**Background**

A company that sells servo amplifiers to machine builders needs an AC servo motor to go with them, made under contract. It drives feed axes and indexing tables directly or by belt. The amplifier does the stopping, so the motor has no holding brake.

**Goals**

- 2 kW at 3,000 rpm: 6.36 N m continuous, 19.1 N m peak, 5,000 rpm top speed, both directions.
- Rotor inertia of at most 4 kg cm², for quick starts.
- Position feedback of 17 bits (131,072 counts a turn) over a serial line.
- 686 N radial at the shaft's tip together with 196 N axial either way, for 20,000 h at 3,000 rpm.
- IP67 with both plugs on, except where the shaft comes out.

**Constraints**

- 6,000 motors a year.
- Mounting: 100 mm square flange, pilot 95 h7 and 3 mm high, four 7 mm holes on a 115 mm circle.
- Shaft end: 24 h6, 40 mm long, tip 45 mm ahead of the mounting face, key 8 x 7 x 32 to DIN 6885 A, M8 thread in the end.
- At most 270 mm long with the shaft, and 165 mm high without plugs. Only the connectors' side may stand outside the flange's square.
- At most 8 kg.
- The amplifier gives three phases up to 400 V, 6.2 A continuous and 19.5 A peak, and 5 V for the feedback.
- Existing cables fit receptacles MS3102A18-10P (power) and MS3102A20-29P (feedback).
- Continuous rated torque in 40 °C air, bolted to an aluminium machine plate of 300 x 300 x 12 mm.

---

Positions are millimetres behind the mounting face.

**1. What the belt does to the shaft**

The bearing centres lie at 16 and 145, and the tip at -45. The front bearing carries 686 × 190/129 = 1,010 N and the rear one 686 × 61/129 = 324 N. At the relief beside the 24 mm shaft end, bending is 686 × 40 / 1,273 mm³ = 22 MPa, and peak torque adds 7.5 MPa of shear. Even tripled for the groove's notch, the bending is 66 MPa, against about 250 MPa that C45 steel bears in endless rotation. Size therefore follows from the fits and the front bearing's life.

**2. A 46 mm rotor, between two limits**

At equal magnetic loading, torque goes with D²L and inertia with D⁴L. I choose 46 mm across the magnets and 90 mm of core.

- A 55 mm rotor needs only 63 mm of length, but the core, taken as solid, reaches 3.0 × (55/46)² = 4.3 kg cm².
- A 38 mm rotor needs 132 mm, and the motor grows to 285 mm.

Taken as solid, the active part gives ½π × 7,500 × 0.09 × 0.023⁴ = 3.0 kg cm². The gaps between the magnets and the lighter sintered cores take off about 0.5; the shaft ends, balance rings and bearing rings add about 0.9. That makes about 3.4.

Eight poles of N48SH magnets lie in three rows on sintered cores. Twelve teeth and eight poles cog every 15°, so the rows are stepped by 5°. One shaft key sets this through three keyways in each core. A 0.3 mm aramid band holds the magnets and leaves 0.5 mm of running gap.

**3. Winding the teeth before they form a ring**

A one-piece stator would leave about 1.5 mm between tooth tips: room for the 1.04 mm wire, but not for a needle round it. I split the stator into twelve T-shaped segments, wind each in the open with 40 turns, and then close the ring.

Four coils in series make 160 turns a phase. With about 0.9 T in the gap, a pole carries 0.95 mWb, and torque is 1.5 × 4 × 160 × 0.866 × 0.00095 × √2 = 1.12 N m per ampere.

- Rated torque takes 5.7 A of the 6.2 available.
- Peak takes 17.1 A before saturation, of 19.5.
- At 5,000 rpm the hot motor gives back 1.12/√3 × 524 = 339 V. Cold magnets raise this to an estimated 381 V, so little torque is left there.

At 3,000 rpm the field alternates at 200 Hz, so the sheets are 0.35 mm M270-35A. PPS end insulators and PPSU liners part wire from iron.

**4. A steel stator in hot aluminium**

The frame is a 6063 extrusion, 97 mm outside over a 91 mm seat, which leaves 3 mm of wall. A die-cast tube would lose 139 × tan 1° = 2.4 mm of that to draft. Ribs and screw bosses run its full length inside the flange's square.

The stator is shrunk in with 0.10 mm. At 105 °C aluminium and 110 °C iron, 0.08 mm of that is gone, so friction can't be trusted with the torque. Two 3 mm dowels stand in a notch of the top tooth and take 19.1 / 0.0445 / 2 = 215 N each. Laser seams hold the ring itself together.

**5. One fixed bearing and one that floats**

A 6206 in front locates the rotor. A collar and circlip hold its inner ring; the flange's shoulder and the bearing cover hold its outer ring. Between the bearings the aluminium outgrows the shaft by 129 × 11.5e-6 × 85 = 0.13 mm. Fixing both would load them against each other, so the rear 6204 slides in its bracket under a 90 N wave washer.

With 196 N pulling outward plus the washer's 90 N, the 6206 sees an equivalent 1,135 N. At a rating of 19.5 kN it lasts about 28,000 h.

**6. An encoder with its own bearings**

A code disc fixed straight to the shaft would save two bearings. But one count is 9.9 arc seconds, and at the 17.5 mm track 0.001 mm of sideways motion already reads as 12. Motor bearing play would swamp the reading.

The disc therefore sits on a hub in two preloaded 6802 bearings, keyed to the shaft's tail. A 0.3 mm spring-steel flexure stops the body from turning and lets it follow runout and growth. The disc's 1,024 lines, interpolated 128 times, give 131,072 counts.

**7. Getting the wires out and keeping water out**

A ring-shaped board on the rear insulators joins the 24 coil ends in star. Three 1.5 mm² leads rise through a rubber grommet into the power box, curled so that the receptacle can be soldered while lifted 25 mm. An earth lead has its own M4 screw in the frame. Five thin wires link the encoder board's plug to the other receptacle, with slack to plug in while the cover is held off.

O-rings seal both frame ends and the bearing cover; flat gaskets seal the box, cover and receptacles. All are HNBR, because the frame runs above 100 °C. The gasket under the feedback receptacle is cut to order, as the usual NBR one would reach about 104 °C on a bare plate, too hot for NBR to last. An FKM lip seal runs on a shaft track that must be induction-hardened; the model's shaft is plain C45 so far.

**How the pieces are made**

- Flange, bearing cover, rear bracket, encoder cover, power box: A380 die castings, with draft on every wall and 0.5 mm of stock on most turned faces. Joints and fits are machined, except the power box's gasket faces, which stay as cast.
- Frame: sawn extrusion, both seats bored in one chucking.
- Laminations: 12 × 257 a motor is 18.5 million a year, so a progressive die stamps them and clinches each tooth into a pack.
- Tooth insulators and encoder dust ring: injection moulded.
- Rotor cores: pressed and sintered with ribs and keyways, ground in the bore.
- Shaft, balance rings, encoder base and hub: turned; the shaft's seats are ground.
- Flexure: stamped. Liners, separators, three gaskets and labels: die-cut. Grommet: moulded rubber. Both circuit boards: FR4. Rotor band: aramid cord wound wet with epoxy.
- Bought: bearings, seals, magnets, wire, keys, dowels, circlips, washers, code disc, sensor, LED, receptacles, screws, hot-surface sign.

**Order of assembly**

1. Insulate and wind each tooth. Close the twelve on a mandrel, weld, solder the board on, impregnate.
2. Press the dowels into the frame, heat it to 170 °C and slide the stator in from the front. Draw the leads up and fit the grommet.
3. Build the rotor on the shaft, band, magnetise and balance it, then fit its bearings.
4. Screw on the flange, guide the rotor in, pick the shim and fit the bearing cover, then the rear bracket.
5. Fit the earth terminal and power box; solder and seat the power receptacle.
6. Clamp the calibrated encoder on the tail. Lock the rotor with direct current, turn the encoder to zero and tighten the flexure.
7. Plug in the harness and close the cover.

For service, the encoder comes off from behind after its cover, without opening the motor section.

**Check against the brief**

- Continuous 6.36 N m and 2 kW: current not shown, as 5.7 A of 6.2 rests on an assumed 0.9 T and leaves out iron loss and drag. A field calculation must settle it, and turns or magnets change if it falls short. Heat to be tested.
- Peak 19.1 N m: to be tested, because saturation may use up the spare 2.4 A or more; the same calculation must show how much.
- 5,000 rpm: to be tested, at light load.
- Inertia: met, about 3.4 kg cm².
- 17 bits: the count fits, over one serial pair and on the amplifier's 5 V. To be tested, because the encoder board's interpolating and serial circuits are not modelled; they have to be chosen and laid out first.
- Shaft loads: met for strength and for fatigue life at 28,000 h. Grease life at this heat is to be tested, after it is worked out from the bearing maker's chart; the order must then name a grease good for 20,000 h.
- IP67: to be tested.
- Mounting, shaft end and receptacles: met.
- Size: met, 243 long, 100 wide, 146 high; only the top, with the connectors, stands outside the flange's square.
- Mass: met, 7.0 kg.
- 40 °C air: to be tested on a painted plate, and by my estimate missed on a bare one. I estimate 100 °C at the encoder on a painted plate. A bare plate adds 12 to 16 K, which takes the sensor and plug past their limits, unless the air stays under 32 °C. Before release the sensor and plug must become types of the usual 125 °C grade, which have yet to be chosen and fitted in; another sensor may need a new code disc and board. The model doesn't have this change yet. That grade is only 9 K above my estimate of 100 + 16 = 116 °C, so the heat test must be run on a bare plate too.
- 6,000 a year: the processes suit it; not costed.

At over 100 °C the frame burns whoever touches it. It therefore carries the hot-surface sign on top, ahead of the rating plate, and is sold with instructions to guard it wherever a hand can reach; a guard slows the air, so the heat test must include one.

Two more points are open. There is no temperature sensor, so the amplifier must calculate overload. The buyer has yet to confirm that it can, also on a hot plate; otherwise a sensor must go into the winding. The optical sensor's pins and the disc's tracks must be checked against their data sheets before boards are ordered.

design.py (build123d, millimetres) builds the pieces and their assembly, and ends with product, the parts list, where each made piece names the folder of its shop programs. Its other words: bodies: what moves as one, the first standing still; joins: how the copies of a body hold; joints: a tree, each at 0 in the pose drawn; cables: drawn only; order: each copy with the way it comes from, and how far; show: about six seconds of the product at work; stands: false if it is held, hung or bolted down; mounted: what a wall, door or bench holds; set: formed after fitting; in_place: wound, tied or threaded where it sits; carries: the load of its use; yearly: how many are made in a year; spec: the ratings, loads, sizes and flows of such a product; drives: what moves each axis; tools: tool points with their payload. Part 1 of 3:

FILE: design.py
"""Pieces on the motor's axis are drawn with z along it toward the rear and y up.
Names that end in _AT are distances behind the mounting face."""

import functools
import math

from build123d import *


# Shop allowances
STOCK = 0.5  # on cast faces that are machined
DRAFT, CORE_DRAFT, SHALLOW_DRAFT = 1.5, 3, 5  # die castings: outside, on cores, in shallow pockets
LONG_DRAFT, LONG_CORE_DRAFT = 1, 1.7  # the same, over 30 deep
PLASTIC_DRAFT = 1
LEAD = 0.5  # lead-in chamfers
BREAK = 0.3  # broken edges
SLIP = 0.03  # a spigot under its bore
BEARING_FIT, RING_FIT, PIN_FIT = 0.012, 0.07, 0.02  # a shaft or pin over its bore
# The stator over the frame's 91 JS6 seat; the frame goes on at 170 C. At rated load in 40 C air (frame 105 C, iron 110 C) only 0.006 to 0.028
# is left, so the torque doesn't rest on it: the seams are welded, and two dowels take the peak with 215 N each.
SHRINK_FIT = 0.1
KEY_FIT, KEY_PLAY = 0.02, 0.02  # a key over the shaft's keyway (N9), and under the hub's
BOND, BONDED_SEAT = 0.05, 0.02  # glue line; play of a bonded seat
PITCH = {2.5: 0.45, 3: 0.5, 4: 0.7, 8: 1.25}
TAP_DRILL = {2.5: 2.05, 3: 2.5, 4: 3.3, 8: 6.8}
CLEARANCE = {2.5: 2.9, 3: 3.4, 4: 4.5}
DRILL_POINT = 0.3  # length of a 118 degree point, in diameters

# Mounting face: flange F115 with a 95 h7 pilot
FLANGE_W, FLANGE_DIAGONAL, FLANGE_CORNER_R = 100, 130, 13
FLANGE_T, FLANGE_CORNER_T = 10, 7
AXIS_HEIGHT = FLANGE_W / 2
PILOT_D, PILOT_H = 95, 3
MOUNT_PCD, MOUNT_HOLE = 115, 7
RECESS_D, RECESS_FLOOR = 91.5, 3.5  # takes the bearing cover
HOUSING_SCREW = (44.5, 28)  # one a side, as a pinwheel
HOUSING_CBORE_D, CBORE_DEPTH = 8, 4.2
EAR_REACH, EAR_SHORT, EAR_R = 33.5, 21, 3  # the pads on each side of flange, bracket and cover
FLANGE_WEB_AT, FLANGE_HUB_D, FLANGE_HUB_END, FLANGE_SHOULDER_D = 7, 70, 26, 55
FLANGE_RIM_R, FLANGE_BOSS_D, FLANGE_BOSS_END, CAST_RIB = 41.5, 9, 17, 3
PAD_POCKET_X, PAD_POCKET_W, PAD_POCKETS = 45.8, 3.6, ((19.5, 7), (-23.5, 15))
SPIGOT_L = 5
CORD, GLAND_DEPTH, GLAND_W, GLAND_FROM = 1.5, 1.15, 2, 1.5  # O-rings and their grooves

# Bearings and seal: bore, outside, width
FRONT_BEARING, FRONT_BEARING_AT = (30, 62, 16), 8  # 6206
REAR_BEARING, REAR_BEARING_AT = (20, 47, 14), 138  # 6204
ENCODER_BEARING = (15, 24, 5)  # 6802
BALL = 0.145  # a ball's radius, in parts of outside less bore
SEAL, SEAL_AT = (30, 45, 7), -2.5
WAVE = dict(outside=46.6, bore=39.2, thick=0.6, high=2.2)  # as fitted; free it is 3.9 high
ENCODER_WAVE = dict(outside=18.6, bore=15.3, thick=0.25, high=1)  # as fitted; free it is 1.9 high
WAVE_PRESS = 0.3  # both are drawn this much higher than their room
CLIP = dict(thick=1.5, groove=28.6, slot=1.6, lug=5, band=3.5, gap=4.2, wide=4, eye=2)  # DIN 471 30 x 1.5
ENCODER_CLIP = dict(thick=1, groove=14.3, slot=1.1, lug=3.6, band=2.2, gap=3.3, wide=3.4, eye=1.7)  # DIN 471 15 x 1

# Bearing cover
DISC_D, DISC_SCREW_R, DISC_CBORE_D = 89, 39.5, 7.5
DISC_SCREW_ANGLES = (30, 150, 270)
POCKET_R, POCKET_DEPTH, POCKET_RIB, POCKET_NARROW, POCKET_CORNER = (26, 40), 4, 3, 10, 2
DISC_LIP_D, DISC_LIP_END, DISC_NOSE_ID = 42, 6, 55
# The cover is screwed down solid on the flange with 2.5 N m. A shim, picked in steps of 0.05, leaves its nose 0.03 to 0.08 proud:
# that clamps the outer ring with 1 to 2.8 kN, and bends the cover by 100 MPa at most.
SHIM, NOSE_NIP = (50, 61.8, 0.2), 0.04  # DIN 988

# Frame
FRAME_L, FRAME_D = 139, 97
RIB_TIP, RIB_W, RIB_FIRST, RIB_PITCH = 49.5, 2.2, 11, 7.3
BOSS_W, BOSS_R = 9, 3
DECK_W, DECK_TOP = 42, 51
FLUTES, FLUTE_PITCH, FLUTE_R, FLUTE_DEPTH = 3, 2, 0.5, 0.3  # fine grooves along each corner, degrees apart
FRAME_RAW_BORE, FRAME_REAR_BORE = 88, 89
FRAME_THREAD = 11.5
DOWEL_D, DOWEL_L, DOWELS_AT, DOWEL_IN = 3, 6, (111, 119), 1.7  # they stand in the top tooth's notch, clock the stator and take its torque
BRACKET_AT = FLANGE_T + FRAME_L

# Stator
SLOTS, STATOR_D, STATOR_BORE = 12, 91, 47.6
STACK_AT, STACK_L, LAMINATION_T = 37.5, 90, 0.35
LAYERS = round(STACK_L / LAMINATION_T)
STACK_END = STACK_AT + STACK_L
TOOTH_W, SHOE_R, SHOE_W, YOKE_R = 7.5, 26, 10.9, 38.5
TONGUE_R, TONGUE_D = 42.7, 2.4
NOTCH_MOUTH, NOTCH_FLOOR, NOTCH_DEPTH, SEAM_BEVEL = DOWEL_D + 0.1, 3.7, 2, 0.6
PEG_R, PEG_SLOT, PEG_L = 41.8, (2.5, 1.5), 2.5  # close under the notch and narrower than it, out of the yoke's flux
# Interlocks: bridges along the flux, sheared on their long sides; the die clinches each into the next sheet's. Sizes; places and turns.
DIMPLE, DIMPLES = dict(l=3, w=1, h=0.25), ((31, 0, 0), (42.4, 6, 90), (42.4, -6, 90))
FILM_T, FILM_PLAY = 0.25, 0.02  # slot liners and phase separators
LINER_OVER, LINER_PLAY, LINER_LAP = 2.8, 0.1, 3.5  # out of the stack, into rebates of the end caps; one flap over the other
SEPARATOR_R, SEPARATOR_OVER = (25.5, 39.5), 8
SADDLE_H, SADDLE_R, SADDLE_POCKET = 3.8, 1, (8, 3, 1.5)
INNER_WALL, OUTER_WALL = (1.5, 11.2, 7), (2.8, 18.8, 9.1)  # thickness, width, height
POST_W, WIRE_SLOT, WING_H = 5, 1.2, 6.6  # the outer wall: a post that carries the board, a slot on each side, and wings that carry the pins
FOOT_END, FOOT_H = 43, 1.5
TERMINAL, TERMINAL_D, TERMINAL_L, TERMINAL_IN = (39.5, 6), 1, 8.5, 3.3  # set in epoxy before winding: a press fit would crack the glass-filled wall
# Wire 0.95, 1.04 over its grade 2 enamel, in five nested layers; the room would take 42 turns.
WIRE_D, ENAMELLED_D, WINDING = 0.95, 1.04, (11, 11, 9, 6, 3)
TURNS = sum(WINDING)
COIL_FROM, COIL_KNEE, COIL_TO, COIL_BUILD = 26.2, 35.6, 38.2, (2.4, 4.75)
BOARD_T = 1.6
RING_BOARD_D, RING_BOARD_ID, RING_BOARD_AT = 85, 58, STACK_END + OUTER_WALL[2]
TERMINAL_HOLE, LEAD_HOLE, LEAD_PAD_R = 1.3, 1.8, 36.5
LEAD_ANGLES, LEAD_PHASES = (60, 90, 120), "WVU"  # U, V, W turns the shaft anticlockwise, seen from its end

# Shaft: end 24 h6 x 40 with key DIN 6885 A 8 x 7 x 32 and M8 end thread
SHAFT_TIP, SHAFT_END_D, SHAFT_END_L, END_THREAD = -45, 24, 40, 16
KEY, KEY_FROM_TIP, KEY_ANGLE = dict(wide=8, high=7, long=32, deep=4), 1.5, 130
# Two more DIN 6885 A keys in line with it clock the magnets and the encoder; hub is the depth of the keyway over them.
CORE_KEY, HUB_KEY = dict(wide=5, high=5, long=56, deep=3, hub=2.2), dict(wide=3, high=3, long=10, deep=1.8, hub=1.4)
BALANCE_POCKET = dict(wide=8, long=13, deep=4, apart=71)  # one at each end of the core's key: they offset its weight
COLLAR_D, FRONT_RING_SEAT_D, CORE_SEAT_D, REAR_RING_SEAT_D = 36, 32, 28, 26  # steps: only the last 5 to 10 of a ring's way are tight
NECK_D, TAIL_D, TAIL_END = 19, 9, 192.5
RELIEF_W, RELIEF_DEPTH, THREAD_RELIEF_W, THREAD_RELIEF_D, CENTRE_D = 2, 0.25, 2.5, 6.2, 3.5

# Rotor
POLES, ROWS, SKEW = 8, 3, 5
CORE_D, CORE_L, CORE_RIB = 40, STACK_L / ROWS, (1.5, 0.8)
MAGNET_W, MAGNET_T, MAGNET_EDGE = 13.6, 3, 2
ROTOR_D = CORE_D + 2 * MAGNET_T
CORE_KEYWAYS = [pole * 360 / POLES + row * SKEW for row, pole in ((1, 5), (0, 0), (-1, 3))]  # one for each row, under a magnet: they set the skew
BALANCE_T, BAND_T, BAND_OVER = 5, 0.3, 4

# Rear bracket and encoder cover
GASKET_T, GASKET_GAP = 1, 0.8  # 50 Shore A, free and squeezed
GASKET_BAND, SPACER_D = 3.5, 9
COVER_AT, COVER_L, COVER_FLANGE_T = 158, 40, 6
BRACKET_T, BRACKET_EAR_T = COVER_AT - GASKET_GAP - BRACKET_AT, 6
BRACKET_HUB_D, BRACKET_RIM_R, BRACKET_WEB, BRACKET_HOLE = 54, 40.5, 4.8, 24
COVER_SPIGOT_D, COVER_SPIGOT_ID, FLEXURE_AT = 80, 73, 160.5
TAB_POCKET, TAB_POCKET_Y = (30, 15), 51.5
CUP_R, CUP_INSIDE_R, CUP_END_WALL = 42.7, 39.4, 3
FIN_COUNT, FIN_PITCH, FIN_W, FIN_TIP = 5, 8.8, 4, 49.3
BEAD_ANGLES, BEAD_R = (32.5, 41, 49.5), 2
PEDESTAL_W, PEDESTAL_R = 40, 3
PEDESTAL_ROOM, PEDESTAL_ROOF = (33, 56), (22.6, 61)

# Receptacles MIL-DTL-5015, box mounting: MS3102A18-10P (thread 1 1/8-18 UNEF) and MS3102A20-29P (1 1/4-18 UNEF)
POWER = dict(at=125, top=96, base=35, holes=26.97, thread=28.58, bore=24, rear=25.4, pin=2.4, cup=3.6)
SIGNAL = dict(at=177, top=87, base=38, holes=29.36, thread=31.75, bore=27.2, rear=28.6, pin=1.6, cup=2.4)
SHELL_H, SHELL_BASE_T, SHELL_REAR_L, SHELL_NOSE, SHELL_DEPTH, SHELL_PLAY = 19, 2.5, 5, 2.5, 14, 0.2
PIN_SUNK, CUP_L = 2.5, 4
SHELL_KEY, POWER_PIN_R, SIGNAL_PIN_R = 180, 5.1, (4.6, 9.6)  # the letters run clockwise from the key, seen on the pins
PEDESTAL_TOP = SIGNAL["top"] - SHELL_H - SHELL_BASE_T - GASKET_GAP
PEDESTAL_THREAD, BOX_THREAD = 5.5, 4.8

# Power box
BOX_W, BOX_R, BOX_FOOT_W, BOX_FOOT_H = 40, 4, 41.5, 2.5
BOX_FOOT = DECK_TOP + GASKET_GAP
BOX_H = POWER["top"] - SHELL_H - SHELL_BASE_T - GASKET_GAP - BOX_FOOT
BOX_ROOM, BOX_ROOM_DIAGONAL, BOX_LID_T, BOX_STOP_D = 34, 29, 3, 5.4
BOX_PEG_D, BOX_PEG_L, BOX_PEG_HOLE, BOX_PEGS = 2.8, 3, 3, ((-8, -18.4), (-8, 18.4))
LEAD_D, LEAD_PITCH, LEADS_AT = 2, 4, 139.4
GROMMET, GROMMET_T, GROMMET_NECK, LEAD_WINDOW = (16, 7), 4, 2.8, (13.5, 4.5)
EARTH_AT, EARTH_Y, EARTH_TURN, LUG_T, LUG_REACH, LUG_TUBE = 130, 9, 195, 1.6, 14, 4.2

# The leads lie curled in the box, long enough to be soldered with the receptacle lifted 25
# For each: how far it runs straight on, and the handles of its curve, from the box's centre on the deck.
LEAD_CURLS = {
    "U": (13, (-8, -16, 27), (10, -15, -9), (-17, -11, 20), (-10, -1, 3)),
    "V": (12, (-11, 7, 23), (9, -29, -32), (-44, 0, 37), (-7, 20, -13)),
    "W": (5, (12, 2, 40), (-13, 45, -2), (-35, -20, 25), (0, -18, -9)),
    "earth": (7, (-28, -8, 3), (14, -36, -9), (14, 1, 15), (1, -1, 7))}
CONDUCTOR_D, LEAD_TURN = 1.6, 14

# Encoder
FLEXURE_T, FLEXURE_RING, FLEXURE_EAR_R, FLEXURE_TAB_R, FLEXURE_SWING = 0.3, (28, 30.5), 33, 21, 2
BASE_AT = FLEXURE_AT + FLEXURE_T
ENCODER_D, BASE_T, BASE_L, BASE_BOSS_D, BASE_SHOULDER_D = 54, 8, 12, 29, 22
BASE_STEP_D, BASE_STEP_H = 51.6, 1.5
ENCODER_SCREW_R, ENCODER_SCREW_ANGLES = 23, (45, 135, 225, 315)
HUB_AT, HUB_L, HUB_COLLAR_D, HUB_FLANGE_D, HUB_FLANGE_T = 157, 23.5, 17, 24, 1.5
CODE_DISC_D, CODE_DISC_BORE, CODE_DISC_T, TRACK_R, LINES = 39, 18, 1, 17.5, 1024
CENTRING = 0.15  # the disc's play on its pilot, a side: room to centre its tracks on the running axis
DUST_RING_H, DUST_RING_WALL, DUST_BOSS_D, DUST_PEG_D, DUST_PEG_ANGLES = 10, 1.5, 5.5, 1.6, (0, 200)
DUST_PEG_R, DUST_POST_D = 24.6, 2.4
ENCODER_BOARD_AT = BASE_AT + BASE_T + DUST_RING_H
ENCODER_BOARD_ID, BOARD_SCREW_HOLE, BOARD_PEG_HOLE = 17, 2.7, 1.7
SENSOR, SENSOR_GAP = (5, 5, 0.9), 0.8
CODE_DISC_AT = ENCODER_BOARD_AT - SENSOR[2] - SENSOR_GAP - CODE_DISC_T
LED_D, LED_H, LED_RIM, LED_PITCH, LED_PIN = 4.9, 5.2, (5.4, 0.4), 2.54, (0.45, 1.5)  # TO-46 with a lens, in an insulating sleeve
LED_SEAT_D, LED_CBORE_D, LED_SUNK = 5, 5.6, 3.5
LED_WIRE_D, LED_WIRE_R, LED_WIRE_HOLE, LED_PAD_HOLE = 0.6, 23, 2.05, 0.8
LED_SLEEVE = (1.5, 2.1)  # bore and outside: it lines the wires' hole
SOCKET, SOCKET_Y, PLUG, PLUG_IN, SIGNAL_PITCH, SIGNAL_WIRE_D = (10.75, 4.05, 4.25), 20, (7.5, 5.7, 2.8), 3.2, 1.25, 0.9
HARNESS_FOLD = (29, (-25, -10), (-17, 82), 34)  # rise, two handles and fall of the wires' slack
WASHER_T, NUT_T, NUT_H = 1.6, 6.8, 9.2

# Labels, left blank
LABEL_T = 0.2
PLATE, PLATE_AT = (35, 26), 55
DOT_D, DOT_AT = 11, (87.5, -10.5)
SIGN_R, SIGN_AT = 14.4, (24, -3)  # a triangle of 25 a side
OVAL, OVAL_AT, OVAL_UP = (26, 11.5), 123.5, 13


def tan(degrees):
    return math.tan(math.radians(degrees))


def polar(r, degrees):
    return r * math.cos(math.radians(degrees)), r * math.sin(math.radians(degrees))


def pinwheel(x, y):
    return [(x, y), (-y, x), (-x, -y), (y, -x)]


def square(side):
    return pinwheel(side / 2, side / 2)


MOUNT_HOLES = [polar(MOUNT_PCD / 2, 45 + 90 * k) for k in range(4)]
HOUSING_HOLES = pinwheel(*HOUSING_SCREW)
COVER_HOLES = pinwheel(HOUSING_SCREW[0], -HOUSING_SCREW[1])
DISC_HOLES = [polar(DISC_SCREW_R, a) for a in DISC_SCREW_ANGLES]
EAR_HOLES = [(0, FLEXURE_EAR_R), (0, -FLEXURE_EAR_R)]
TAB_HOLES = [(FLEXURE_TAB_R, 0), (-FLEXURE_TAB_R, 0)]
ENCODER_HOLES = [polar(ENCODER_SCREW_R, a) for a in ENCODER_SCREW_ANGLES]
DUST_PEGS = [polar(DUST_PEG_R, a) for a in DUST_PEG_ANGLES]
LED_PADS = [(way * LED_PITCH / 2, -LED_WIRE_R) for way in (1, -1)]  # anode, cathode
TERMINALS = [(TERMINAL[0], way * TERMINAL[1]) for way in (-1, 1)]
TOOTH_ANGLES = [360 / SLOTS * k for k in range(SLOTS)]
POWER_PINS = [polar(POWER_PIN_R, SHELL_KEY - 45 - 90 * k) for k in range(4)]  # A to D: the key lies between D and A
SIGNAL_PINS = [*(polar(SIGNAL_PIN_R[1], SHELL_KEY - 15 - 30 * k) for k in range(12)), *(polar(SIGNAL_PIN_R[0], SHELL_KEY - 90 * k) for k in range(4)), (0, 0)]


def outline(points, plane=Plane.XY):
    """A sketch through points (x, y), or (x, y, radius) where the corner is rounded."""
    with BuildSketch(plane) as sketch:
        Polygon(*[p[:2] for p in points], align=None)
        for x, y, radius in (p for p in points if len(p) == 3):
            fillet(sketch.vertices().sort_by_distance((x, y, 0))[0], radius)
    return sketch.sketch


def section(points):
    """The half section of a round piece, through points (radius, z)."""
    return outline(points, Plane.XZ)


def corners(sketch, test):
    """The sharp corners of a sketch that pass a test on their place."""
    sharp = []
    for vertex in sketch.vertices():
        place = Vector(vertex)
        ways = [e.tangent_at(k) for e in sketch.edges() for k in (0, 1) if (e.position_at(k) - place).length < 1e-5]
        if test(place) and abs(ways[0].dot(ways[-1])) < 0.999:
            sharp.append(vertex)
    return sharp


def drill_depth(size, thread):
    """Depth of the full diameter under a blind thread."""
    return thread + 1.6 * PITCH[size]


def blind_thread(size, thread):
    """The room of a countersunk, blind tapped hole, from z = 0 down."""
    drill, deep = TAP_DRILL[size], drill_depth(size, thread)
    with BuildPart() as hole:
        revolve(section([(0, 0), (size / 2 + BREAK, 0), (size / 2, -BREAK), (size / 2, -thread), (drill / 2, -thread), (drill / 2, -deep), (0, -deep - DRILL_POINT * drill)]), Axis.Z)
    return hole.part


def facing_front(z):
    """A face at z that looks toward the shaft's end."""
    return Plane((0, 0, z), x_dir=(1, 0, 0), z_dir=(0, 0, -1))


def from_front(points):
    return [(x, -y) for x, y in points]


def spigot(d, face, way):
    """The turned line from a joint face out along its spigot; way is 1 toward the rear."""
    r = (d - SLIP) / 2
    return [(r, face), (r, face + way * (SPIGOT_L - LEAD)), (r - LEAD, face + way * SPIGOT_L)]


def gland(d, face, way):
    """The O-ring groove in a spigot."""
    a, b = face + way * GLAND_FROM, face + way * (GLAND_FROM + GLAND_W)
    return [(d / 2 - GLAND_DEPTH, a), (d / 2 + 1, a), (d / 2 + 1, b), (d / 2 - GLAND_DEPTH, b)]


def eared_outline(short, tab=0):
    """The frame's circle with a pad on each side, from -EAR_REACH to short, and a tab up to the pedestal's top."""
    with BuildSketch(Plane.XY.offset(-STOCK)) as sketch:
        Circle(FRAME_D / 2)
        with PolarLocations(0, 4), Locations((FLANGE_W / 4, (short - EAR_REACH) / 2)):
            RectangleRounded(FLANGE_W / 2, short + EAR_REACH, EAR_R)
        if tab:
            RectangleRounded(PEDESTAL_W, tab, 1.2, align=(Align.CENTER, Align.MIN))
        fillet(corners(sketch.sketch_local, lambda p: p.length < FRAME_D / 2 + 0.01), 1)
    return sketch.sketch


# ---- Flange ----

FRONT_SHOULDER = FRONT_BEARING_AT + FRONT_BEARING[2]
DISC_THREAD = 9
FLANGE_FACE_LINE = [(FLANGE_DIAGONAL / 2 + 1, 0), (PILOT_D / 2 - 0.01, 0), (PILOT_D / 2 - 0.01, BREAK - PILOT_H), (PILOT_D / 2 - 0.01 - BREAK, -PILOT_H), (RECESS_D / 2, -PILOT_H)]
FLANGE_BORE_LINE = [
    (RECESS_D / 2, -PILOT_H), (RECESS_D / 2, RECESS_FLOOR),
    (FRONT_BEARING[1] / 2 + GLAND_DEPTH + BREAK, RECESS_FLOOR), (FRONT_BEARING[1] / 2 + GLAND_DEPTH, RECESS_FLOOR + BREAK),
    (FRONT_BEARING[1] / 2 + GLAND_DEPTH, RECESS_FLOOR + GLAND_W), (FRONT_BEARING[1] / 2 + BREAK, RECESS_FLOOR + GLAND_W),
    (FRONT_BEARING[1] / 2, RECESS_FLOOR + GLAND_W + BREAK), (FRONT_BEARING[1] / 2, FRONT_SHOULDER),
    (FLANGE_SHOULDER_D / 2, FRONT_SHOULDER), (FLANGE_SHOULDER_D / 2, FLANGE_HUB_END)]
FLANGE_REAR_LINE = [(FLANGE_DIAGONAL / 2, FLANGE_T), *spigot(STATOR_D, FLANGE_T, 1)]


@functools.cache
def flange_casting():
    core, end = tan(CORE_DRAFT), FLANGE_T + SPIGOT_L
    with BuildPart() as casting:
        with BuildSketch(Plane.XY.offset(-STOCK)) as plate:
            Rectangle(FLANGE_W, FLANGE_W)
            Circle(FLANGE_DIAGONAL / 2, mode=Mode.INTERSECT)
            fillet(plate.vertices(), FLANGE_CORNER_R)
        extrude(amount=FLANGE_CORNER_T + STOCK, taper=DRAFT)
        extrude(eared_outline(EAR_REACH), amount=FLANGE_T + 2 * STOCK, taper=DRAFT)
        # pilot and spigot
        revolve(section([(0, -PILOT_H - STOCK), (PILOT_D / 2 + STOCK, -PILOT_H - STOCK), (PILOT_D / 2 + STOCK + 0.2, -STOCK), (STATOR_D / 2 + STOCK + 0.2, FLANGE_T), (STATOR_D / 2 + STOCK, end), (0, end)]), Axis.Z)
        # room between hub and spigot
        revolve(section([(0, FLANGE_WEB_AT), (FLANGE_RIM_R, FLANGE_WEB_AT, 1.5), (FLANGE_RIM_R + (end - FLANGE_WEB_AT) * core, end), (0, end)]), Axis.Z, mode=Mode.SUBTRACT)
        # bearing hub
        foot = FLANGE_HUB_D / 2 + (FLANGE_HUB_END - FLANGE_WEB_AT) * tan(DRAFT)
        revolve(section([(0, FLANGE_WEB_AT - 1), (foot + 2, FLANGE_WEB_AT - 1), (foot + 2, FLANGE_WEB_AT), (foot, FLANGE_WEB_AT, 1.5), (FLANGE_HUB_D / 2, FLANGE_HUB_END, 1), (0, FLANGE_HUB_END)]), Axis.Z)
        # bosses for the bearing cover's screws, and ribs between them
        with BuildSketch(Plane.XY.offset(FLANGE_WEB_AT - 1)):
            with PolarLocations(DISC_SCREW_R - 1, 3, DISC_SCREW_ANGLES[0]):
                SlotCenterToCenter(2, FLANGE_BOSS_D + 1)
        extrude(amount=FLANGE_BOSS_END - FLANGE_WEB_AT + 1, taper=CORE_DRAFT)
        with BuildSketch(Plane.XY.offset(FLANGE_WEB_AT - 1)):
            with PolarLocations(DISC_SCREW_R - 1, 6, 0):
                Rectangle(10, CAST_RIB + 0.5)
        extrude(amount=end - FLANGE_WEB_AT, taper=CORE_DRAFT)
        # cored recess and bore
        recess, seat, hole = RECESS_D / 2 - STOCK, FRONT_BEARING[1] / 2 - STOCK, FLANGE_SHOULDER_D / 2 - STOCK
        revolve(section([
            (0, -PILOT_H - STOCK), (recess + 0.2, -PILOT_H - STOCK), (recess - 0.3, RECESS_FLOOR - STOCK, 1), (seat + 0.25, RECESS_FLOOR - STOCK),
            (seat - 0.55, FRONT_SHOULDER - STOCK, 1), (hole + 0.15, FRONT_SHOULDER - STOCK), (hole - 0.15, FLANGE_HUB_END), (0, FLANGE_HUB_END)]), Axis.Z, mode=Mode.SUBTRACT)
        # cored screw holes
        head, shank = HOUSING_CBORE_D / 2 - STOCK, CLEARANCE[4] / 2 - BREAK
        pin = revolve(section([
            (0, -STOCK), (head + 0.2, -STOCK), (head - 0.15, CBORE_DEPTH - STOCK), (shank, CBORE_DEPTH - STOCK), (shank - 0.35, FLANGE_T + STOCK), (0, FLANGE_T + STOCK)]), Axis.Z, mode=Mode.PRIVATE)
        with Locations(*HOUSING_HOLES):
            add(pin, mode=Mode.SUBTRACT)
        with Locations(Plane.XY.offset(RECESS_FLOOR - STOCK)), Locations(*DISC_HOLES):
            Cone(TAP_DRILL[4] / 2 - 0.25, TAP_DRILL[4] / 2 - 0.6, DISC_THREAD - 1, align=(Align.CENTER, Align.CENTER, Align.MIN), mode=Mode.SUBTRACT)
        # the pads are cored out from behind
        with BuildSketch(facing_front(FLANGE_T + STOCK)), PolarLocations(PAD_POCKET_X, 4):
            for y, length in PAD_POCKETS:
                with Locations((0, -y)):
                    SlotOverall(length, PAD_POCKET_W, rotation=90)
        extrude(amount=FLANGE_WEB_AT, taper=SHALLOW_DRAFT, mode=Mode.SUBTRACT)
    return casting.part


def make_flange():
    with BuildPart() as flange:
        add(flange_casting())
        revolve(section([(0, -5), (FLANGE_FACE_LINE[0][0], -5), *FLANGE_FACE_LINE, *FLANGE_BORE_LINE[1:], (0, FLANGE_HUB_END)]), Axis.Z, mode=Mode.SUBTRACT)
        revolve(section([*FLANGE_REAR_LINE, (FLANGE_DIAGONAL / 2, FLANGE_T + SPIGOT_L)]), Axis.Z, mode=Mode.SUBTRACT)
        revolve(section(gland(STATOR_D, FLANGE_T, 1)), Axis.Z, mode=Mode.SUBTRACT)
        with Locations(facing_front(0)):
            with Locations(*MOUNT_HOLES):
                Hole(MOUNT_HOLE / 2)
            with Locations(*from_front(HOUSING_HOLES)):
                CounterBoreHole(CLEARANCE[4] / 2, HOUSING_CBORE_D / 2, CBORE_DEPTH)
        with Locations(facing_front(RECESS_FLOOR)), Locations(*from_front(DISC_HOLES)):
            add(blind_thread(4, DISC_THREAD), mode=Mode.SUBTRACT)
    return flange.part


# ---- Bearing cover: carries the shaft seal and clamps the front bearing's outer ring ----

NOSE_R, NOSE_END = (FRONT_BEARING[1] - SLIP) / 2, FRONT_BEARING_AT - SHIM[2] + NOSE_NIP
DISC_REAR_LINE = [(DISC_D / 2 + 1, RECESS_FLOOR), (NOSE_R, RECESS_FLOOR), (NOSE_R, NOSE_END - LEAD), (NOSE_R - LEAD, NOSE_END), (DISC_NOSE_ID / 2 - 1, NOSE_END)]
DISC_BORE_LINE = [(SEAL[1] / 2 + BREAK, -PILOT_H), (SEAL[1] / 2, 0.8 - PILOT_H), (SEAL[1] / 2, SEAL_AT + SEAL[2]), (DISC_LIP_D / 2, SEAL_AT + SEAL[2]), (DISC_LIP_D / 2, DISC_LIP_END + 1)]


@functools.cache
def bearing_cover_casting():
    face, bore, lip = -PILOT_H - STOCK, SEAL[1] / 2 - STOCK, DISC_LIP_D / 2 - STOCK
    with BuildPart() as casting:
        revolve(section([
            (bore + 0.2, face), (DISC_D / 2, face), (DISC_D / 2 - 0.3, RECESS_FLOOR + STOCK), (NOSE_R + STOCK + 0.3, RECESS_FLOOR + STOCK, 1),
            (NOSE_R + STOCK, NOSE_END + STOCK), (DISC_NOSE_ID / 2 + 0.3, NOSE_END + STOCK), (DISC_NOSE_ID / 2, DISC_LIP_END, 1),
            (lip - 0.1, DISC_LIP_END), (lip + 0.2, SEAL_AT + SEAL[2] - STOCK), (bore - 0.3, SEAL_AT + SEAL[2] - STOCK)]), Axis.Z)
        # between two screws lie a narrow, two wide and a narrow pocket
        with BuildSketch(Plane.XY.offset(face)) as pockets:
            Circle(POCKET_R[1])
            Circle(POCKET_R[0], mode=Mode.SUBTRACT)
            with PolarLocations(POCKET_R[1], SLOTS):
                Rectangle(POCKET_R[1], POCKET_RIB, mode=Mode.SUBTRACT)
            apex = (POCKET_RIB / 2 + POCKET_NARROW) / math.sin(math.radians(30))
            with PolarLocations(apex, 3, DISC_SCREW_ANGLES[0]):
                Polygon((0, 0), polar(POCKET_R[0], -30), polar(POCKET_R[0], 30), align=None, mode=Mode.SUBTRACT)
            fillet(corners(pockets.sketch_local, lambda p: True), POCKET_CORNER)
        extrude(amount=POCKET_DEPTH + STOCK, taper=SHALLOW_DRAFT, mode=Mode.SUBTRACT)
        fillet(casting.edges().filter_by_position(Axis.Z, POCKET_DEPTH - PILOT_H - 0.01, POCKET_DEPTH - PILOT_H + 0.01).filter_by(lambda e: e.bounding_box().size.Z < 0.01), 0.8)
    return casting.part


def make_bearing_cover():
    with BuildPart() as cover:
        add(bearing_cover_casting())
        revolve(section([(0, -5), (DISC_D, -5), (DISC_D, -PILOT_H), *DISC_BORE_LINE, (0, DISC_LIP_END + 1)]), Axis.Z, mode=Mode.SUBTRACT)
        revolve(section([*DISC_REAR_LINE, (DISC_REAR_LINE[-1][0], FLANGE_T), (DISC_REAR_LINE[0][0], FLANGE_T)]), Axis.Z, mode=Mode.SUBTRACT)
        with Locations(facing_front(-PILOT_H)), Locations(*from_front(DISC_HOLES)):
            CounterBoreHole(CLEARANCE[4] / 2, DISC_CBORE_D / 2, CBORE_DEPTH)
    return cover.part


# ---- Frame: z = 0 is its front end ----

STATOR_SHOULDER = STACK_END - FLANGE_T
FRAME_BORE_LINE = [(STATOR_D / 2 + LEAD, 0), (STATOR_D / 2, 2 * LEAD), (STATOR_D / 2, STATOR_SHOULDER), (FRAME_REAR_BORE / 2, STATOR_SHOULDER), (FRAME_REAR_BORE / 2, FRAME_L - 2 * LEAD), (FRAME_REAR_BORE / 2 + LEAD, FRAME_L)]


@functools.cache
def frame_profile():
    """The extruded section. The underside repeats the sides."""
    with BuildSketch() as profile:
        Circle(FRAME_D / 2)
        for side in (0, 90, 180, 270):
            ribs = [-RIB_FIRST - 2 * RIB_PITCH] + [way * (RIB_FIRST + k * RIB_PITCH) for way in (-1, 1) for k in (0, 1) if side != 90]
            with Locations(Rot(0, 0, side)):
                with Locations(*[(RIB_TIP / 2, y) for y in ribs]):
                    RectangleRounded(RIB_TIP, RIB_W, 0.6)
                with Locations((RIB_TIP / 2, HOUSING_SCREW[1])):
                    RectangleRounded(RIB_TIP, BOSS_W, BOSS_R)
        RectangleRounded(DECK_W, DECK_TOP, 0.6, align=(Align.CENTER, Align.MIN))
        fillet(corners(profile.sketch_local, lambda p: p.length < FRAME_D / 2 + 0.01), 0.6)
        with Locations(*[polar(FRAME_D / 2 + FLUTE_R - FLUTE_DEPTH, corner + (k - (FLUTES - 1) / 2) * FLUTE_PITCH) for corner in range(45, 360, 90) for k in range(FLUTES)]):
            Circle(FLUTE_R, mode=Mode.SUBTRACT)
        Circle(FRAME_RAW_BORE / 2, mode=Mode.SUBTRACT)
    return profile.sketch


def make_frame():
    deck = Plane((0, DECK_TOP, -FLANGE_T), x_dir=(0, 0, 1), z_dir=(0, 1, 0))
    with BuildPart() as frame:
        extrude(frame_profile(), amount=FRAME_L)
        revolve(section([(0, 0), *FRAME_BORE_LINE, (0, FRAME_L)]), Axis.Z, mode=Mode.SUBTRACT)
        with Locations(facing_front(0)), Locations(*from_front(HOUSING_HOLES)):
            add(blind_thread(4, FRAME_THREAD), mode=Mode.SUBTRACT)
        with Locations(Plane.XY.offset(FRAME_L)), Locations(*HOUSING_HOLES):
            add(blind_thread(4, FRAME_THREAD), mode=Mode.SUBTRACT)
        # under the power box
        with Locations(deck):
            with Locations((POWER["at"], 0)):
                with Locations(*square(POWER["holes"])):
                    add(blind_thread(3, BOX_THREAD), mode=Mode.SUBTRACT)
                with Locations(*BOX_PEGS):
                    Hole(BOX_PEG_HOLE / 2, BOX_PEG_L)
            with Locations((EARTH_AT, EARTH_Y)):
                Hole(2, 12)
            with Locations(*[(x, 0) for x in DOWELS_AT]):
                CounterSinkHole((DOWEL_D - PIN_FIT) / 2, DOWEL_D / 2 + BREAK, 12, 90)
        for size, depth in ((GROMMET, GROMMET_T), (LEAD_WINDOW, 12)):
            with BuildSketch(deck), Locations((LEADS_AT, 0)):
                SlotOverall(*size, rotation=90)
            extrude(amount=-depth, mode=Mode.SUBTRACT)
    return frame.part


# ---- Rear bracket: z = 0 lies on the frame ----

REAR_SEAT_R = REAR_BEARING[1] / 2 + 0.01  # the outer ring floats
HUB_FRONT = REAR_BEARING_AT - BRACKET_AT
WAVE_SEAT = HUB_FRONT + REAR_BEARING[2] + WAVE["high"]
FLEXURE_SEAT = FLEXURE_AT - BRACKET_AT
BRACKET_SWING = PEDESTAL_TOP + 4
BRACKET_FRONT_LINE = [(BRACKET_SWING, 0), *spigot(FRAME_REAR_BORE, 0, -1)]
BRACKET_BORE_LINE = [(REAR_SEAT_R + LEAD, HUB_FRONT), (REAR_SEAT_R, HUB_FRONT + LEAD), (REAR_SEAT_R, WAVE_SEAT), (BRACKET_HOLE / 2 - 1, WAVE_SEAT)]
BRACKET_REAR_LINE = [
    (BRACKET_SWING, BRACKET_T), (COVER_SPIGOT_D / 2 - SLIP, BRACKET_T), (COVER_SPIGOT_D / 2 - SLIP, FLEXURE_SEAT - LEAD),
    (COVER_SPIGOT_D / 2 - SLIP - LEAD, FLEXURE_SEAT), (FLEXURE_EAR_R - 6, FLEXURE_SEAT)]


@functools.cache
def rear_bracket_casting():
    core, back, top = tan(CORE_DRAFT), BRACKET_T + STOCK, FLEXURE_SEAT + STOCK
    with BuildPart() as casting:
        extrude(eared_outline(EAR_REACH, PEDESTAL_TOP), amount=BRACKET_EAR_T + STOCK, taper=DRAFT)
        extrude(eared_outline(EAR_SHORT, PEDESTAL_TOP), amount=back + STOCK, taper=DRAFT)
        # spigots for frame and cover
        revolve(section([
            (0, -SPIGOT_L), (FRAME_REAR_BORE / 2 + STOCK, -SPIGOT_L), (FRAME_REAR_BORE / 2 + STOCK + 0.2, -STOCK), (COVER_SPIGOT_D / 2 + STOCK + 0.2, back),
            (COVER_SPIGOT_D / 2 + STOCK, top), (COVER_SPIGOT_ID / 2 + 0.3, top), (COVER_SPIGOT_ID / 2, back, 1), (0, back)]), Axis.Z)
        # room between hub and spigot
        revolve(section([
            (BRACKET_HUB_D / 2, -SPIGOT_L), (BRACKET_RIM_R + (BRACKET_WEB + SPIGOT_L) * core, -SPIGOT_L), (BRACKET_RIM_R, BRACKET_WEB, 1.5), (BRACKET_HUB_D / 2, BRACKET_WEB)]), Axis.Z, mode=Mode.SUBTRACT)
        # bearing hub
        foot = BRACKET_HUB_D / 2 + (BRACKET_WEB - HUB_FRONT) * core
        revolve(section([(0, HUB_FRONT), (BRACKET_HUB_D / 2, HUB_FRONT, 0.8), (foot, BRACKET_WEB, 1.5), (foot + 2, BRACKET_WEB), (foot + 2, BRACKET_WEB + 1), (0, BRACKET_WEB + 1)]), Axis.Z)
        with BuildSketch(facing_front(BRACKET_WEB + 1)):
            with PolarLocations((BRACKET_HUB_D / 2 + BRACKET_RIM_R) / 2, 6):
                Rectangle(BRACKET_RIM_R - BRACKET_HUB_D / 2 + 4, CAST_RIB + 0.5)
        extrude(amount=BRACKET_WEB + SPIGOT_L, taper=CORE_DRAFT)
        # seats for the flexure
        with BuildSketch(Plane.XY.offset(back - 1)), Locations(*EAR_HOLES):
            Circle(4.8)
        extrude(amount=top - back + 1, taper=SHALLOW_DRAFT)
        # cored bore, and the tab cored out from behind
        seat = REAR_SEAT_R - STOCK
        revolve(section([
            (0, HUB_FRONT), (seat + 0.25, HUB_FRONT), (seat - 0.45, WAVE_SEAT - STOCK, 1), (BRACKET_HOLE / 2 + 0.4, WAVE_SEAT - STOCK), (BRACKET_HOLE / 2, back), (0, back)]), Axis.Z, mode=Mode.SUBTRACT)
        with BuildSketch(facing_front(back)), Locations((0, -TAB_POCKET_Y)):
            RectangleRounded(*TAB_POCKET, 3)
        extrude(amount=back - 3.5, taper=SHALLOW_DRAFT, mode=Mode.SUBTRACT)
    return casting.part


def make_rear_bracket():
    with BuildPart() as bracket:
        add(rear_bracket_casting())
        revolve(section([*BRACKET_FRONT_LINE, (BRACKET_SWING, -SPIGOT_L)]), Axis.Z, mode=Mode.SUBTRACT)
        revolve(section(gland(FRAME_REAR_BORE, 0, -1)), Axis.Z, mode=Mode.SUBTRACT)
        revolve(section([*BRACKET_BORE_LINE, (BRACKET_BORE_LINE[-1][0], HUB_FRONT)]), Axis.Z, mode=Mode.SUBTRACT)
        revolve(section([*BRACKET_REAR_LINE, (BRACKET_REAR_LINE[-1][0], FLEXURE_SEAT + 1), (BRACKET_SWING, FLEXURE_SEAT + 1)]), Axis.Z, mode=Mode.SUBTRACT)
        with Locations(*HOUSING_HOLES):
            Hole(CLEARANCE[4] / 2)
        with Locations(*COVER_HOLES):
            Hole(2)
        with Locations(*EAR_HOLES):
            Hole(1.5)
    return bracket.part


# ---- Encoder cover: z = 0 lies on its gasket ----

COVER_BORE_L = FLEXURE_AT - COVER_AT + 1
SIGNAL_BORE_L = 9.5
PEDESTAL_CAST = PEDESTAL_TOP + 1.1


def cover_room(radius):
    """What the cover's walls enclose, at its open end."""
    with BuildSketch(Plane.XY.offset(-STOCK)) as room:
        Circle(radius)
        for size in (PEDESTAL_ROOM, PEDESTAL_ROOF):
            Rectangle(*size, align=(Align.CENTER, Align.MIN))
        fillet(room.vertices().filter_by(lambda v: v.Y > 1), 2)
    return room.sketch


def cup_outline(z):
    """The finned cup, z behind its joint face."""
    lean = (z + STOCK) * tan(LONG_DRAFT)
    with BuildSketch(Plane.XY.offset(z)) as cup:
        Circle(CUP_R - lean)
        with GridLocations(0, FIN_PITCH, 1, FIN_COUNT):
            SlotOverall(2 * (FIN_TIP - lean), FIN_W - 2 * lean)
        with Locations((0, -FIN_TIP / 2)), GridLocations(FIN_PITCH, 0, FIN_COUNT, 1):  # the fins below
            SlotOverall(FIN_TIP - 2 * lean, FIN_W - 2 * lean, rotation=90)
        with Locations(*[polar(CUP_R - 0.2, side + way * a) for side in (0, 180) for way in (1, -1) for a in BEAD_ANGLES]):
            Circle(BEAD_R - lean)
        fillet(corners(cup.sketch_local, lambda p: True), 0.5 + lean / 2)
    return cup.sketch


@functools.cache
def encoder_cover_casting():
    with BuildPart() as casting:
        loft([cup_outline(-STOCK), cup_outline(COVER_L)], ruled=True)
        extrude(eared_outline(EAR_SHORT, PEDESTAL_CAST), amount=COVER_FLANGE_T + STOCK, taper=LONG_DRAFT)
        with BuildPart():  # the pedestal
            with BuildSketch(Plane.XY.offset(-STOCK)):
                Rectangle(PEDESTAL_W, PEDESTAL_CAST, align=(Align.CENTER, Align.MIN))
            extrude(amount=COVER_L + STOCK - 1, taper=LONG_DRAFT)
            fillet(edges().group_by(Axis.Z)[-1].filter_by(Axis.Y), PEDESTAL_R)
        with BuildPart(mode=Mode.SUBTRACT) as room:
            extrude(cover_room(CUP_INSIDE_R), amount=COVER_L - CUP_END_WALL - 1 + STOCK, taper=LONG_CORE_DRAFT)
            fillet(room.edges().group_by(Axis.Z)[-1], 0.6)
    return casting.part


def make_encoder_cover():
    top = Plane((0, PEDESTAL_TOP, SIGNAL["at"] - COVER_AT), x_dir=(0, 0, 1), z_dir=(0, 1, 0))
    with BuildPart() as cover:
        add(encoder_cover_casting())
        split(bisect_by=Plane.XY, keep=Keep.TOP)
        split(bisect_by=top, keep=Keep.BOTTOM)
        revolve(section([(0, 0), (COVER_SPIGOT_D / 2 + BREAK, 0), (COVER_SPIGOT_D / 2, BREAK), (COVER_SPIGOT_D / 2, COVER_BORE_L), (0, COVER_BORE_L)]), Axis.Z, mode=Mode.SUBTRACT)
        with Locations(*COVER_HOLES):
            Hole(CLEARANCE[4] / 2, COVER_FLANGE_T + 1)
        with Locations(top):
            Hole((SIGNAL["rear"] + SHELL_PLAY) / 2, SIGNAL_BORE_L)
            with Locations(*square(SIGNAL["holes"])):
                add(blind_thread(3, PEDESTAL_THREAD), mode=Mode.SUBTRACT)
    return cover.part


def make_cover_gasket():
    """A narrow band; its ears hold the steel spacers that the screws clamp through."""
    inner = COVER_SPIGOT_D / 2 + BREAK
    with BuildPart() as gasket:
        with BuildSketch() as flat:
            Circle(inner + GASKET_BAND)
            RectangleRounded(PEDESTAL_W, PEDESTAL_TOP, 1.2, align=(Align.CENTER, Align.MIN))
            for x, y in COVER_HOLES:
                SlotCenterPoint((0.9 * x, 0.9 * y), (x, y), SPACER_D + 2)
            fillet(corners(flat.sketch_local, lambda p: True), 1)
        extrude(amount=GASKET_T)
        extrude(cover_room(inner), amount=GASKET_T + 1, mode=Mode.SUBTRACT)
        with Locations(*COVER_HOLES):
            Hole(SPACER_D / 2 - 0.1)
    return gasket.part


# ---- Power box: z = 0 lies on its gasket ----


def box_room(diagonal):
    with BuildSketch() as room:
        Rectangle(BOX_ROOM, BOX_ROOM)
        Rectangle(diagonal, diagonal, rotation=45, mode=Mode.INTERSECT)
        fillet(room.vertices(), 3)
    return room.sketch


@functools.cache
def power_box_casting():
    with BuildPart() as casting:
        with BuildSketch():
            RectangleRounded(BOX_W, BOX_W, BOX_R)
        extrude(amount=BOX_H, taper=DRAFT)
        fillet(casting.edges().group_by(Axis.Z)[-1], 1.5)
        with BuildSketch():
            RectangleRounded(BOX_FOOT_W, BOX_FOOT_W, BOX_R)
        extrude(amount=BOX_FOOT_H, taper=CORE_DRAFT)
        with BuildPart(mode=Mode.SUBTRACT) as room:
            extrude(box_room(BOX_ROOM_DIAGONAL), amount=BOX_H - BOX_LID_T, taper=2.3)
            fillet(room.edges().group_by(Axis.Z)[-1], 0.8)
        # stops under and over it set both gaskets' squeeze: the screws clamp shell, box and frame metal to metal, which earths them
        for face in (facing_front(0), Plane.XY.offset(BOX_H)):
            with BuildSketch(face), Locations(*square(POWER["holes"])):
                Circle(BOX_STOP_D / 2)
            extrude(amount=GASKET_GAP, taper=SHALLOW_DRAFT)
        # cored holes
        with Locations((0, 0, BOX_H - BOX_LID_T)):
            Cone(POWER["rear"] / 2 - 0.16, POWER["rear"] / 2 - 0.38, BOX_LID_T, align=(Align.CENTER, Align.CENTER, Align.MIN), mode=Mode.SUBTRACT)
        with Locations(Plane.XY.offset(-GASKET_GAP), facing_front(BOX_H + GASKET_GAP)), Locations(*square(POWER["holes"])):
            Cone(CLEARANCE[3] / 2 - 0.25, CLEARANCE[3] / 2 - 0.7, BOX_H / 2 + GASKET_GAP, align=(Align.CENTER, Align.CENTER, Align.MIN), mode=Mode.SUBTRACT)
        with BuildSketch(facing_front(0)), Locations(*from_front(BOX_PEGS)):
            Circle(BOX_PEG_D / 2)
        extrude(amount=BOX_PEG_L, taper=SHALLOW_DRAFT)
    return casting.part


def make_power_box():
    with BuildPart() as box:
        add(power_box_casting())
        with Locations((0, 0, BOX_H)):
            Hole((POWER["rear"] + SHELL_PLAY) / 2, BOX_LID_T + 0.5)
            with Locations(*square(POWER["holes"])):
                Hole(CLEARANCE[3] / 2)
    return box.part


def make_box_gasket():
    with BuildPart() as gasket:
        with BuildSketch():
            RectangleRounded(BOX_FOOT_W, BOX_FOOT_W, BOX_R)
            add(box_room(BOX_ROOM_DIAGONAL), mode=Mode.SUBTRACT)
            with Locations(*square(POWER["holes"])):
                Circle(BOX_STOP_D / 2 + 0.1, mode=Mode.SUBTRACT)
            for x, y in BOX_PEGS:
                with Locations((x, y + math.copysign(3 - BOX_PEG_HOLE / 2, y))):
                    SlotOverall(6, BOX_PEG_HOLE, rotation=90, mode=Mode.SUBTRACT)
        extrude(amount=GASKET_T)
    return gasket.part


def make_power_gasket():
    with BuildPart() as gasket:
        add(make_shell_gasket(POWER))
        with Locations(*square(POWER["holes"])):
            Hole(BOX_STOP_D / 2 + 0.1)
    return gasket.part


def make_lead_grommet():
    """Its head is squeezed into the pocket, which closes it on the leads, and its neck lines the window."""
    with BuildPart() as grommet:
        with BuildSketch():
            SlotOverall(GROMMET[0] + 0.3, GROMMET[1] + 0.3, rotation=90)
        extrude(amount=GROMMET_T)
        chamfer(grommet.edges().group_by(Axis.Z)[0], LEAD)
        with BuildSketch():
            SlotOverall(*LEAD_WINDOW, rotation=90)
        extrude(amount=-GROMMET_NECK)
        with Locations(facing_front(-GROMMET_NECK)), GridLocations(0, LEAD_PITCH, 1, 3):
            CounterSinkHole(LEAD_D / 2, LEAD_D / 2 + LEAD, counter_sink_angle=60)
    return grommet.part

# ---- Stator: each tooth lies along x, z = 0 is an end of the stack ----


def lamination_outline():
    half, back = 180 / SLOTS, (STATOR_D + SHRINK_FIT) / 2
    shoe = SHOE_R - (SHOE_W - TOOTH_W) / 2
    side = [(STATOR_BORE / 2 - 2, SHOE_W / 2), (shoe, SHOE_W / 2, 0.3), (SHOE_R, TOOTH_W / 2, 0.4), (YOKE_R, TOOTH_W / 2, 0.4), (YOKE_R, YOKE_R * tan(half)), polar(back + 1, half)]
    with BuildSketch() as flat:
        add(outline([*side, *[(p[0], -p[1], *p[2:]) for p in reversed(side)]]))
        with Locations((back + 1, 0)):
            Rectangle(4, 2 * (back - 2) * tan(half))
        Circle(back, mode=Mode.INTERSECT)
        Circle(STATOR_BORE / 2, mode=Mode.SUBTRACT)
        chamfer([flat.vertices().sort_by_distance((*polar(back, way * half), 0))[0] for way in (1, -1)], SEAM_BEVEL)  # the groove for the seam's weld
        with Locations(polar(TONGUE_R, half)):
            Circle(TONGUE_D / 2 - 0.02)
        with Locations(polar(TONGUE_R, -half)):
            Circle(TONGUE_D / 2, mode=Mode.SUBTRACT)
        floor, lip = back - NOTCH_DEPTH, back - NOTCH_DEPTH / 2
        notch = [(floor, NOTCH_FLOOR / 2, 0.25), (lip, NOTCH_MOUTH / 2), (back, NOTCH_MOUTH / 2)]
        add(outline([*[(p[0], -p[1], *p[2:]) for p in notch], *reversed(notch)]), mode=Mode.SUBTRACT)
        with Locations((PEG_R, 0)):
            SlotOverall(*PEG_SLOT, rotation=90, mode=Mode.SUBTRACT)
    return flat.sketch


def make_lamination():
    foot, high = DIMPLE["l"] / 2, DIMPLE["h"]
    ramps = outline([(-foot, 0), (foot, 0), (foot - high, high), (high - foot, high)], Plane.XZ)
    peg, pit = (extrude(ramps, amount=wide / 2, both=True) for wide in (DIMPLE["w"] + PIN_FIT, DIMPLE["w"]))
    with BuildPart() as lamination:
        extrude(lamination_outline(), amount=LAMINATION_T, dir=(0, 0, 1))
        with Locations(*[Pos(x, y) * Rot(0, 0, turn) for x, y, turn in DIMPLES]):
            add(Pos(0, 0, LAMINATION_T) * peg)
            add(pit, mode=Mode.SUBTRACT)
    return lamination.part


def liner_rebates():
    """Both slots beside a tooth, as far as the liners stand out of the stack."""
    y, end = (TOOTH_W - LINER_PLAY) / 2, YOKE_R + LINER_PLAY
    return [extrude(outline([(SHOE_R - 4, way * (y + 4)), (SHOE_R, way * y), (end, way * y), (end, way * (y + 8))]), amount=LINER_OVER + LINER_PLAY, dir=(0, 0, 1), mode=Mode.PRIVATE) for way in (1, -1)]


def make_tooth_insulator():
    """An end cap; the thin walls in the slot are separate liners."""
    inner, outer, width = COIL_FROM - BOND, COIL_TO + BOND, TOOTH_W + 2 * FILM_T
    wing, top = POST_W / 2 + WIRE_SLOT, OUTER_WALL[2]
    with BuildPart() as insulator:
        extrude(outline([(-width / 2, 0), (width / 2, 0), (width / 2 - 0.05, SADDLE_H, SADDLE_R), (0.05 - width / 2, SADDLE_H, SADDLE_R)], Plane.YZ.offset(inner - 0.5)), amount=outer - inner + 1, dir=(1, 0, 0))
        for x, (thick, wide, high) in ((inner - INNER_WALL[0] / 2, INNER_WALL), (outer + OUTER_WALL[0] / 2, OUTER_WALL)):
            with BuildSketch(), Locations((x, 0)):
                RectangleRounded(thick, wide, 0.5)
            extrude(amount=high, taper=PLASTIC_DRAFT)
        # the wire comes in and goes out through the slots, so that its start takes no room from the layers
        for way in (1, -1):
            step = [(POST_W / 2 - 0.1, top), (POST_W / 2, SADDLE_H), (wing, SADDLE_H), (wing + 0.05, WING_H), (OUTER_WALL[1], WING_H), (OUTER_WALL[1], top)]
            extrude(outline([(way * y, z) for y, z in step], Plane.YZ.offset(outer)), amount=OUTER_WALL[0], dir=(1, 0, 0), mode=Mode.SUBTRACT)
        with Locations(*[(*at, WING_H) for at in TERMINALS]):
            Hole(TERMINAL_D / 2 + BOND, TERMINAL_IN)
        with BuildSketch(), Locations(((outer + 1 + FOOT_END) / 2, 0)):
            RectangleRounded(FOOT_END - outer - 1, width, 1)
        extrude(amount=FOOT_H, taper=PLASTIC_DRAFT)
        with BuildSketch(facing_front(0)), Locations((PEG_R, 0)):
            SlotOverall(PEG_SLOT[0] - 0.1, PEG_SLOT[1] - 0.1, rotation=90)
        extrude(amount=PEG_L, taper=PLASTIC_DRAFT)
        # clears the last sheet's dimple
        with BuildSketch(), Locations(DIMPLES[0][:2]):
            SlotOverall(*SADDLE_POCKET[:2])
        extrude(amount=SADDLE_POCKET[2], taper=PLASTIC_DRAFT, mode=Mode.SUBTRACT)
        add(liner_rebates(), mode=Mode.SUBTRACT)
    return insulator.part


def liner_line(inset):
    """The film's line round a coil side, inset from its outer face: long flap, shoe, tooth, yoke, and the short flap under the long one."""
    half = 180 / SLOTS
    long_flap = FILM_T / 2 + FILM_PLAY + inset  # from the slot's middle
    short_flap = long_flap + FILM_T + FILM_PLAY
    shoe = SHOE_R + TOOTH_W / 2 + inset * math.sqrt(2)  # x + y along the shoe's back
    flank, yoke, (cos, sin) = TOOTH_W / 2 + inset, YOKE_R - inset, polar(1, half)

    def on_flap(off, r):
        return r * cos + off * sin, r * sin - off * cos

    tip, fold = YOKE_R / cos - FILM_T, (shoe + long_flap * (cos - sin)) / (cos + sin)
    return [on_flap(long_flap, tip), on_flap(long_flap, fold), (shoe - flank, flank), (yoke, flank), on_flap(short_flap, (yoke - short_flap * sin) / cos), on_flap(short_flap, tip - FILM_T - LINER_LAP)]


def make_slot_liner():
    """Creased film. Its flaps stand open for winding and are then folded over each other, so that no way from wire to iron is under 3."""
    outer, inner = ([line[0], *[(*p, radius) for p in line[1:-1]], line[-1]] for line, radius in ((liner_line(0), 2 * FILM_T), (liner_line(FILM_T), FILM_T)))
    with BuildPart() as liner:
        extrude(outline([*outer, *reversed(inner)]), amount=STACK_L + 2 * LINER_OVER, dir=(0, 0, 1))
    return liner.part


def make_phase_separator():
    """Stuck on a liner's flap before the ring is closed; it runs on between the end turns of two phases."""
    with BuildPart() as separator:
        with BuildSketch():
            RectangleRounded(SEPARATOR_R[1] - SEPARATOR_R[0], STACK_L + 2 * SEPARATOR_OVER, 2)
        extrude(amount=FILM_T)
    return separator.part


def make_coil():
    """The layered turns as one body, with the wire's two ends wrapped round their pins."""
    window = TOOTH_W + 2 * FILM_T + BOND, STACK_L + 2 * SADDLE_H + BOND
    with BuildPart() as coil:
        for x, build in ((COIL_FROM, COIL_BUILD[0]), (COIL_KNEE, COIL_BUILD[1]), (COIL_TO, COIL_BUILD[1])):
            with BuildSketch(Plane.YZ.offset(x)), Locations((0, STACK_L / 2)):
                RectangleRounded(window[0] + 2 * build, window[1] + 2 * build, SADDLE_R + build)
        loft(ruled=True)
        with BuildSketch(Plane.YZ.offset(COIL_FROM)), Locations((0, STACK_L / 2)):
            RectangleRounded(*window, SADDLE_R)
        extrude(amount=COIL_TO - COIL_FROM, mode=Mode.SUBTRACT)
        with BuildSketch(Plane.XY.offset(STACK_L + WING_H + BOND)), Locations(*TERMINALS):
            Circle(TERMINAL_D / 2 + ENAMELLED_D)
            Circle(TERMINAL_D / 2 + 0.01, mode=Mode.SUBTRACT)
        extrude(amount=ENAMELLED_D)
    return coil.part


def make_connection_board():
    with BuildPart() as board:
        with BuildSketch():
            Circle(RING_BOARD_D / 2)
            Circle(RING_BOARD_ID / 2, mode=Mode.SUBTRACT)
            with PolarLocations(0, SLOTS), Locations(*TERMINALS):
                Circle(TERMINAL_HOLE / 2, mode=Mode.SUBTRACT)
            with Locations(*[polar(LEAD_PAD_R, a) for a in LEAD_ANGLES]):
                Circle(LEAD_HOLE / 2, mode=Mode.SUBTRACT)
        extrude(amount=BOARD_T)
    return board.part


# ---- Rotor: the shaft's z = 0 is the mounting face ----

SHOULDER_AT = SHAFT_TIP + SHAFT_END_L
FRONT_RING_AT, CORE_SEAT_END = STACK_AT - BALANCE_T, STACK_END - RELIEF_W
REAR_BEARING_END, HUB_END = REAR_BEARING_AT + REAR_BEARING[2], HUB_AT + HUB_L
THREAD_AT = HUB_END - 2
END_R, TRACK_SEAL_R, FRONT_R = (SHAFT_END_D - 0.006) / 2, (SEAL[0] - 0.01) / 2, (FRONT_BEARING[0] + BEARING_FIT) / 2
FRONT_RING_R, CORE_R, REAR_RING_R = (FRONT_RING_SEAT_D + RING_FIT) / 2, (CORE_SEAT_D - BONDED_SEAT) / 2, (REAR_RING_SEAT_D + RING_FIT) / 2
REAR_R, TAIL_R = (REAR_BEARING[0] + BEARING_FIT) / 2, (TAIL_D - SLIP) / 2
SHAFT_FRONT_LINE = [
    (END_R - 1, SHAFT_TIP), (END_R, SHAFT_TIP + 1), (END_R, SHOULDER_AT), (TRACK_SEAL_R - 0.8, SHOULDER_AT), (TRACK_SEAL_R, SHOULDER_AT + 2),
    (TRACK_SEAL_R, FRONT_BEARING_AT - 1), (FRONT_R, FRONT_BEARING_AT - 0.5), (FRONT_R, FRONT_SHOULDER),
    (COLLAR_D / 2 - BREAK, FRONT_SHOULDER), (COLLAR_D / 2, FRONT_SHOULDER + BREAK), (COLLAR_D / 2, FRONT_RING_AT - BREAK)]
SHAFT_REAR_LINE = [
    (3, TAIL_END), (4, TAIL_END - 1), (4, THREAD_AT), (TAIL_R, THREAD_AT - 1), (TAIL_R, HUB_AT),
    (NECK_D / 2 - BREAK, HUB_AT), (NECK_D / 2, HUB_AT - BREAK), (NECK_D / 2, REAR_BEARING_END + 1.5), (REAR_R, REAR_BEARING_END), (REAR_R, REAR_BEARING_AT),
    (REAR_RING_R - BREAK, REAR_BEARING_AT), (REAR_RING_R, REAR_BEARING_AT - 1), (REAR_RING_R, CORE_SEAT_END),
    (CORE_R - BREAK, CORE_SEAT_END), (CORE_R, CORE_SEAT_END - 1), (CORE_R, STACK_AT),
    (FRONT_RING_R - BREAK, STACK_AT), (FRONT_RING_R, STACK_AT - LEAD), (FRONT_RING_R, FRONT_RING_AT), (COLLAR_D / 2 - BREAK, FRONT_RING_AT)]
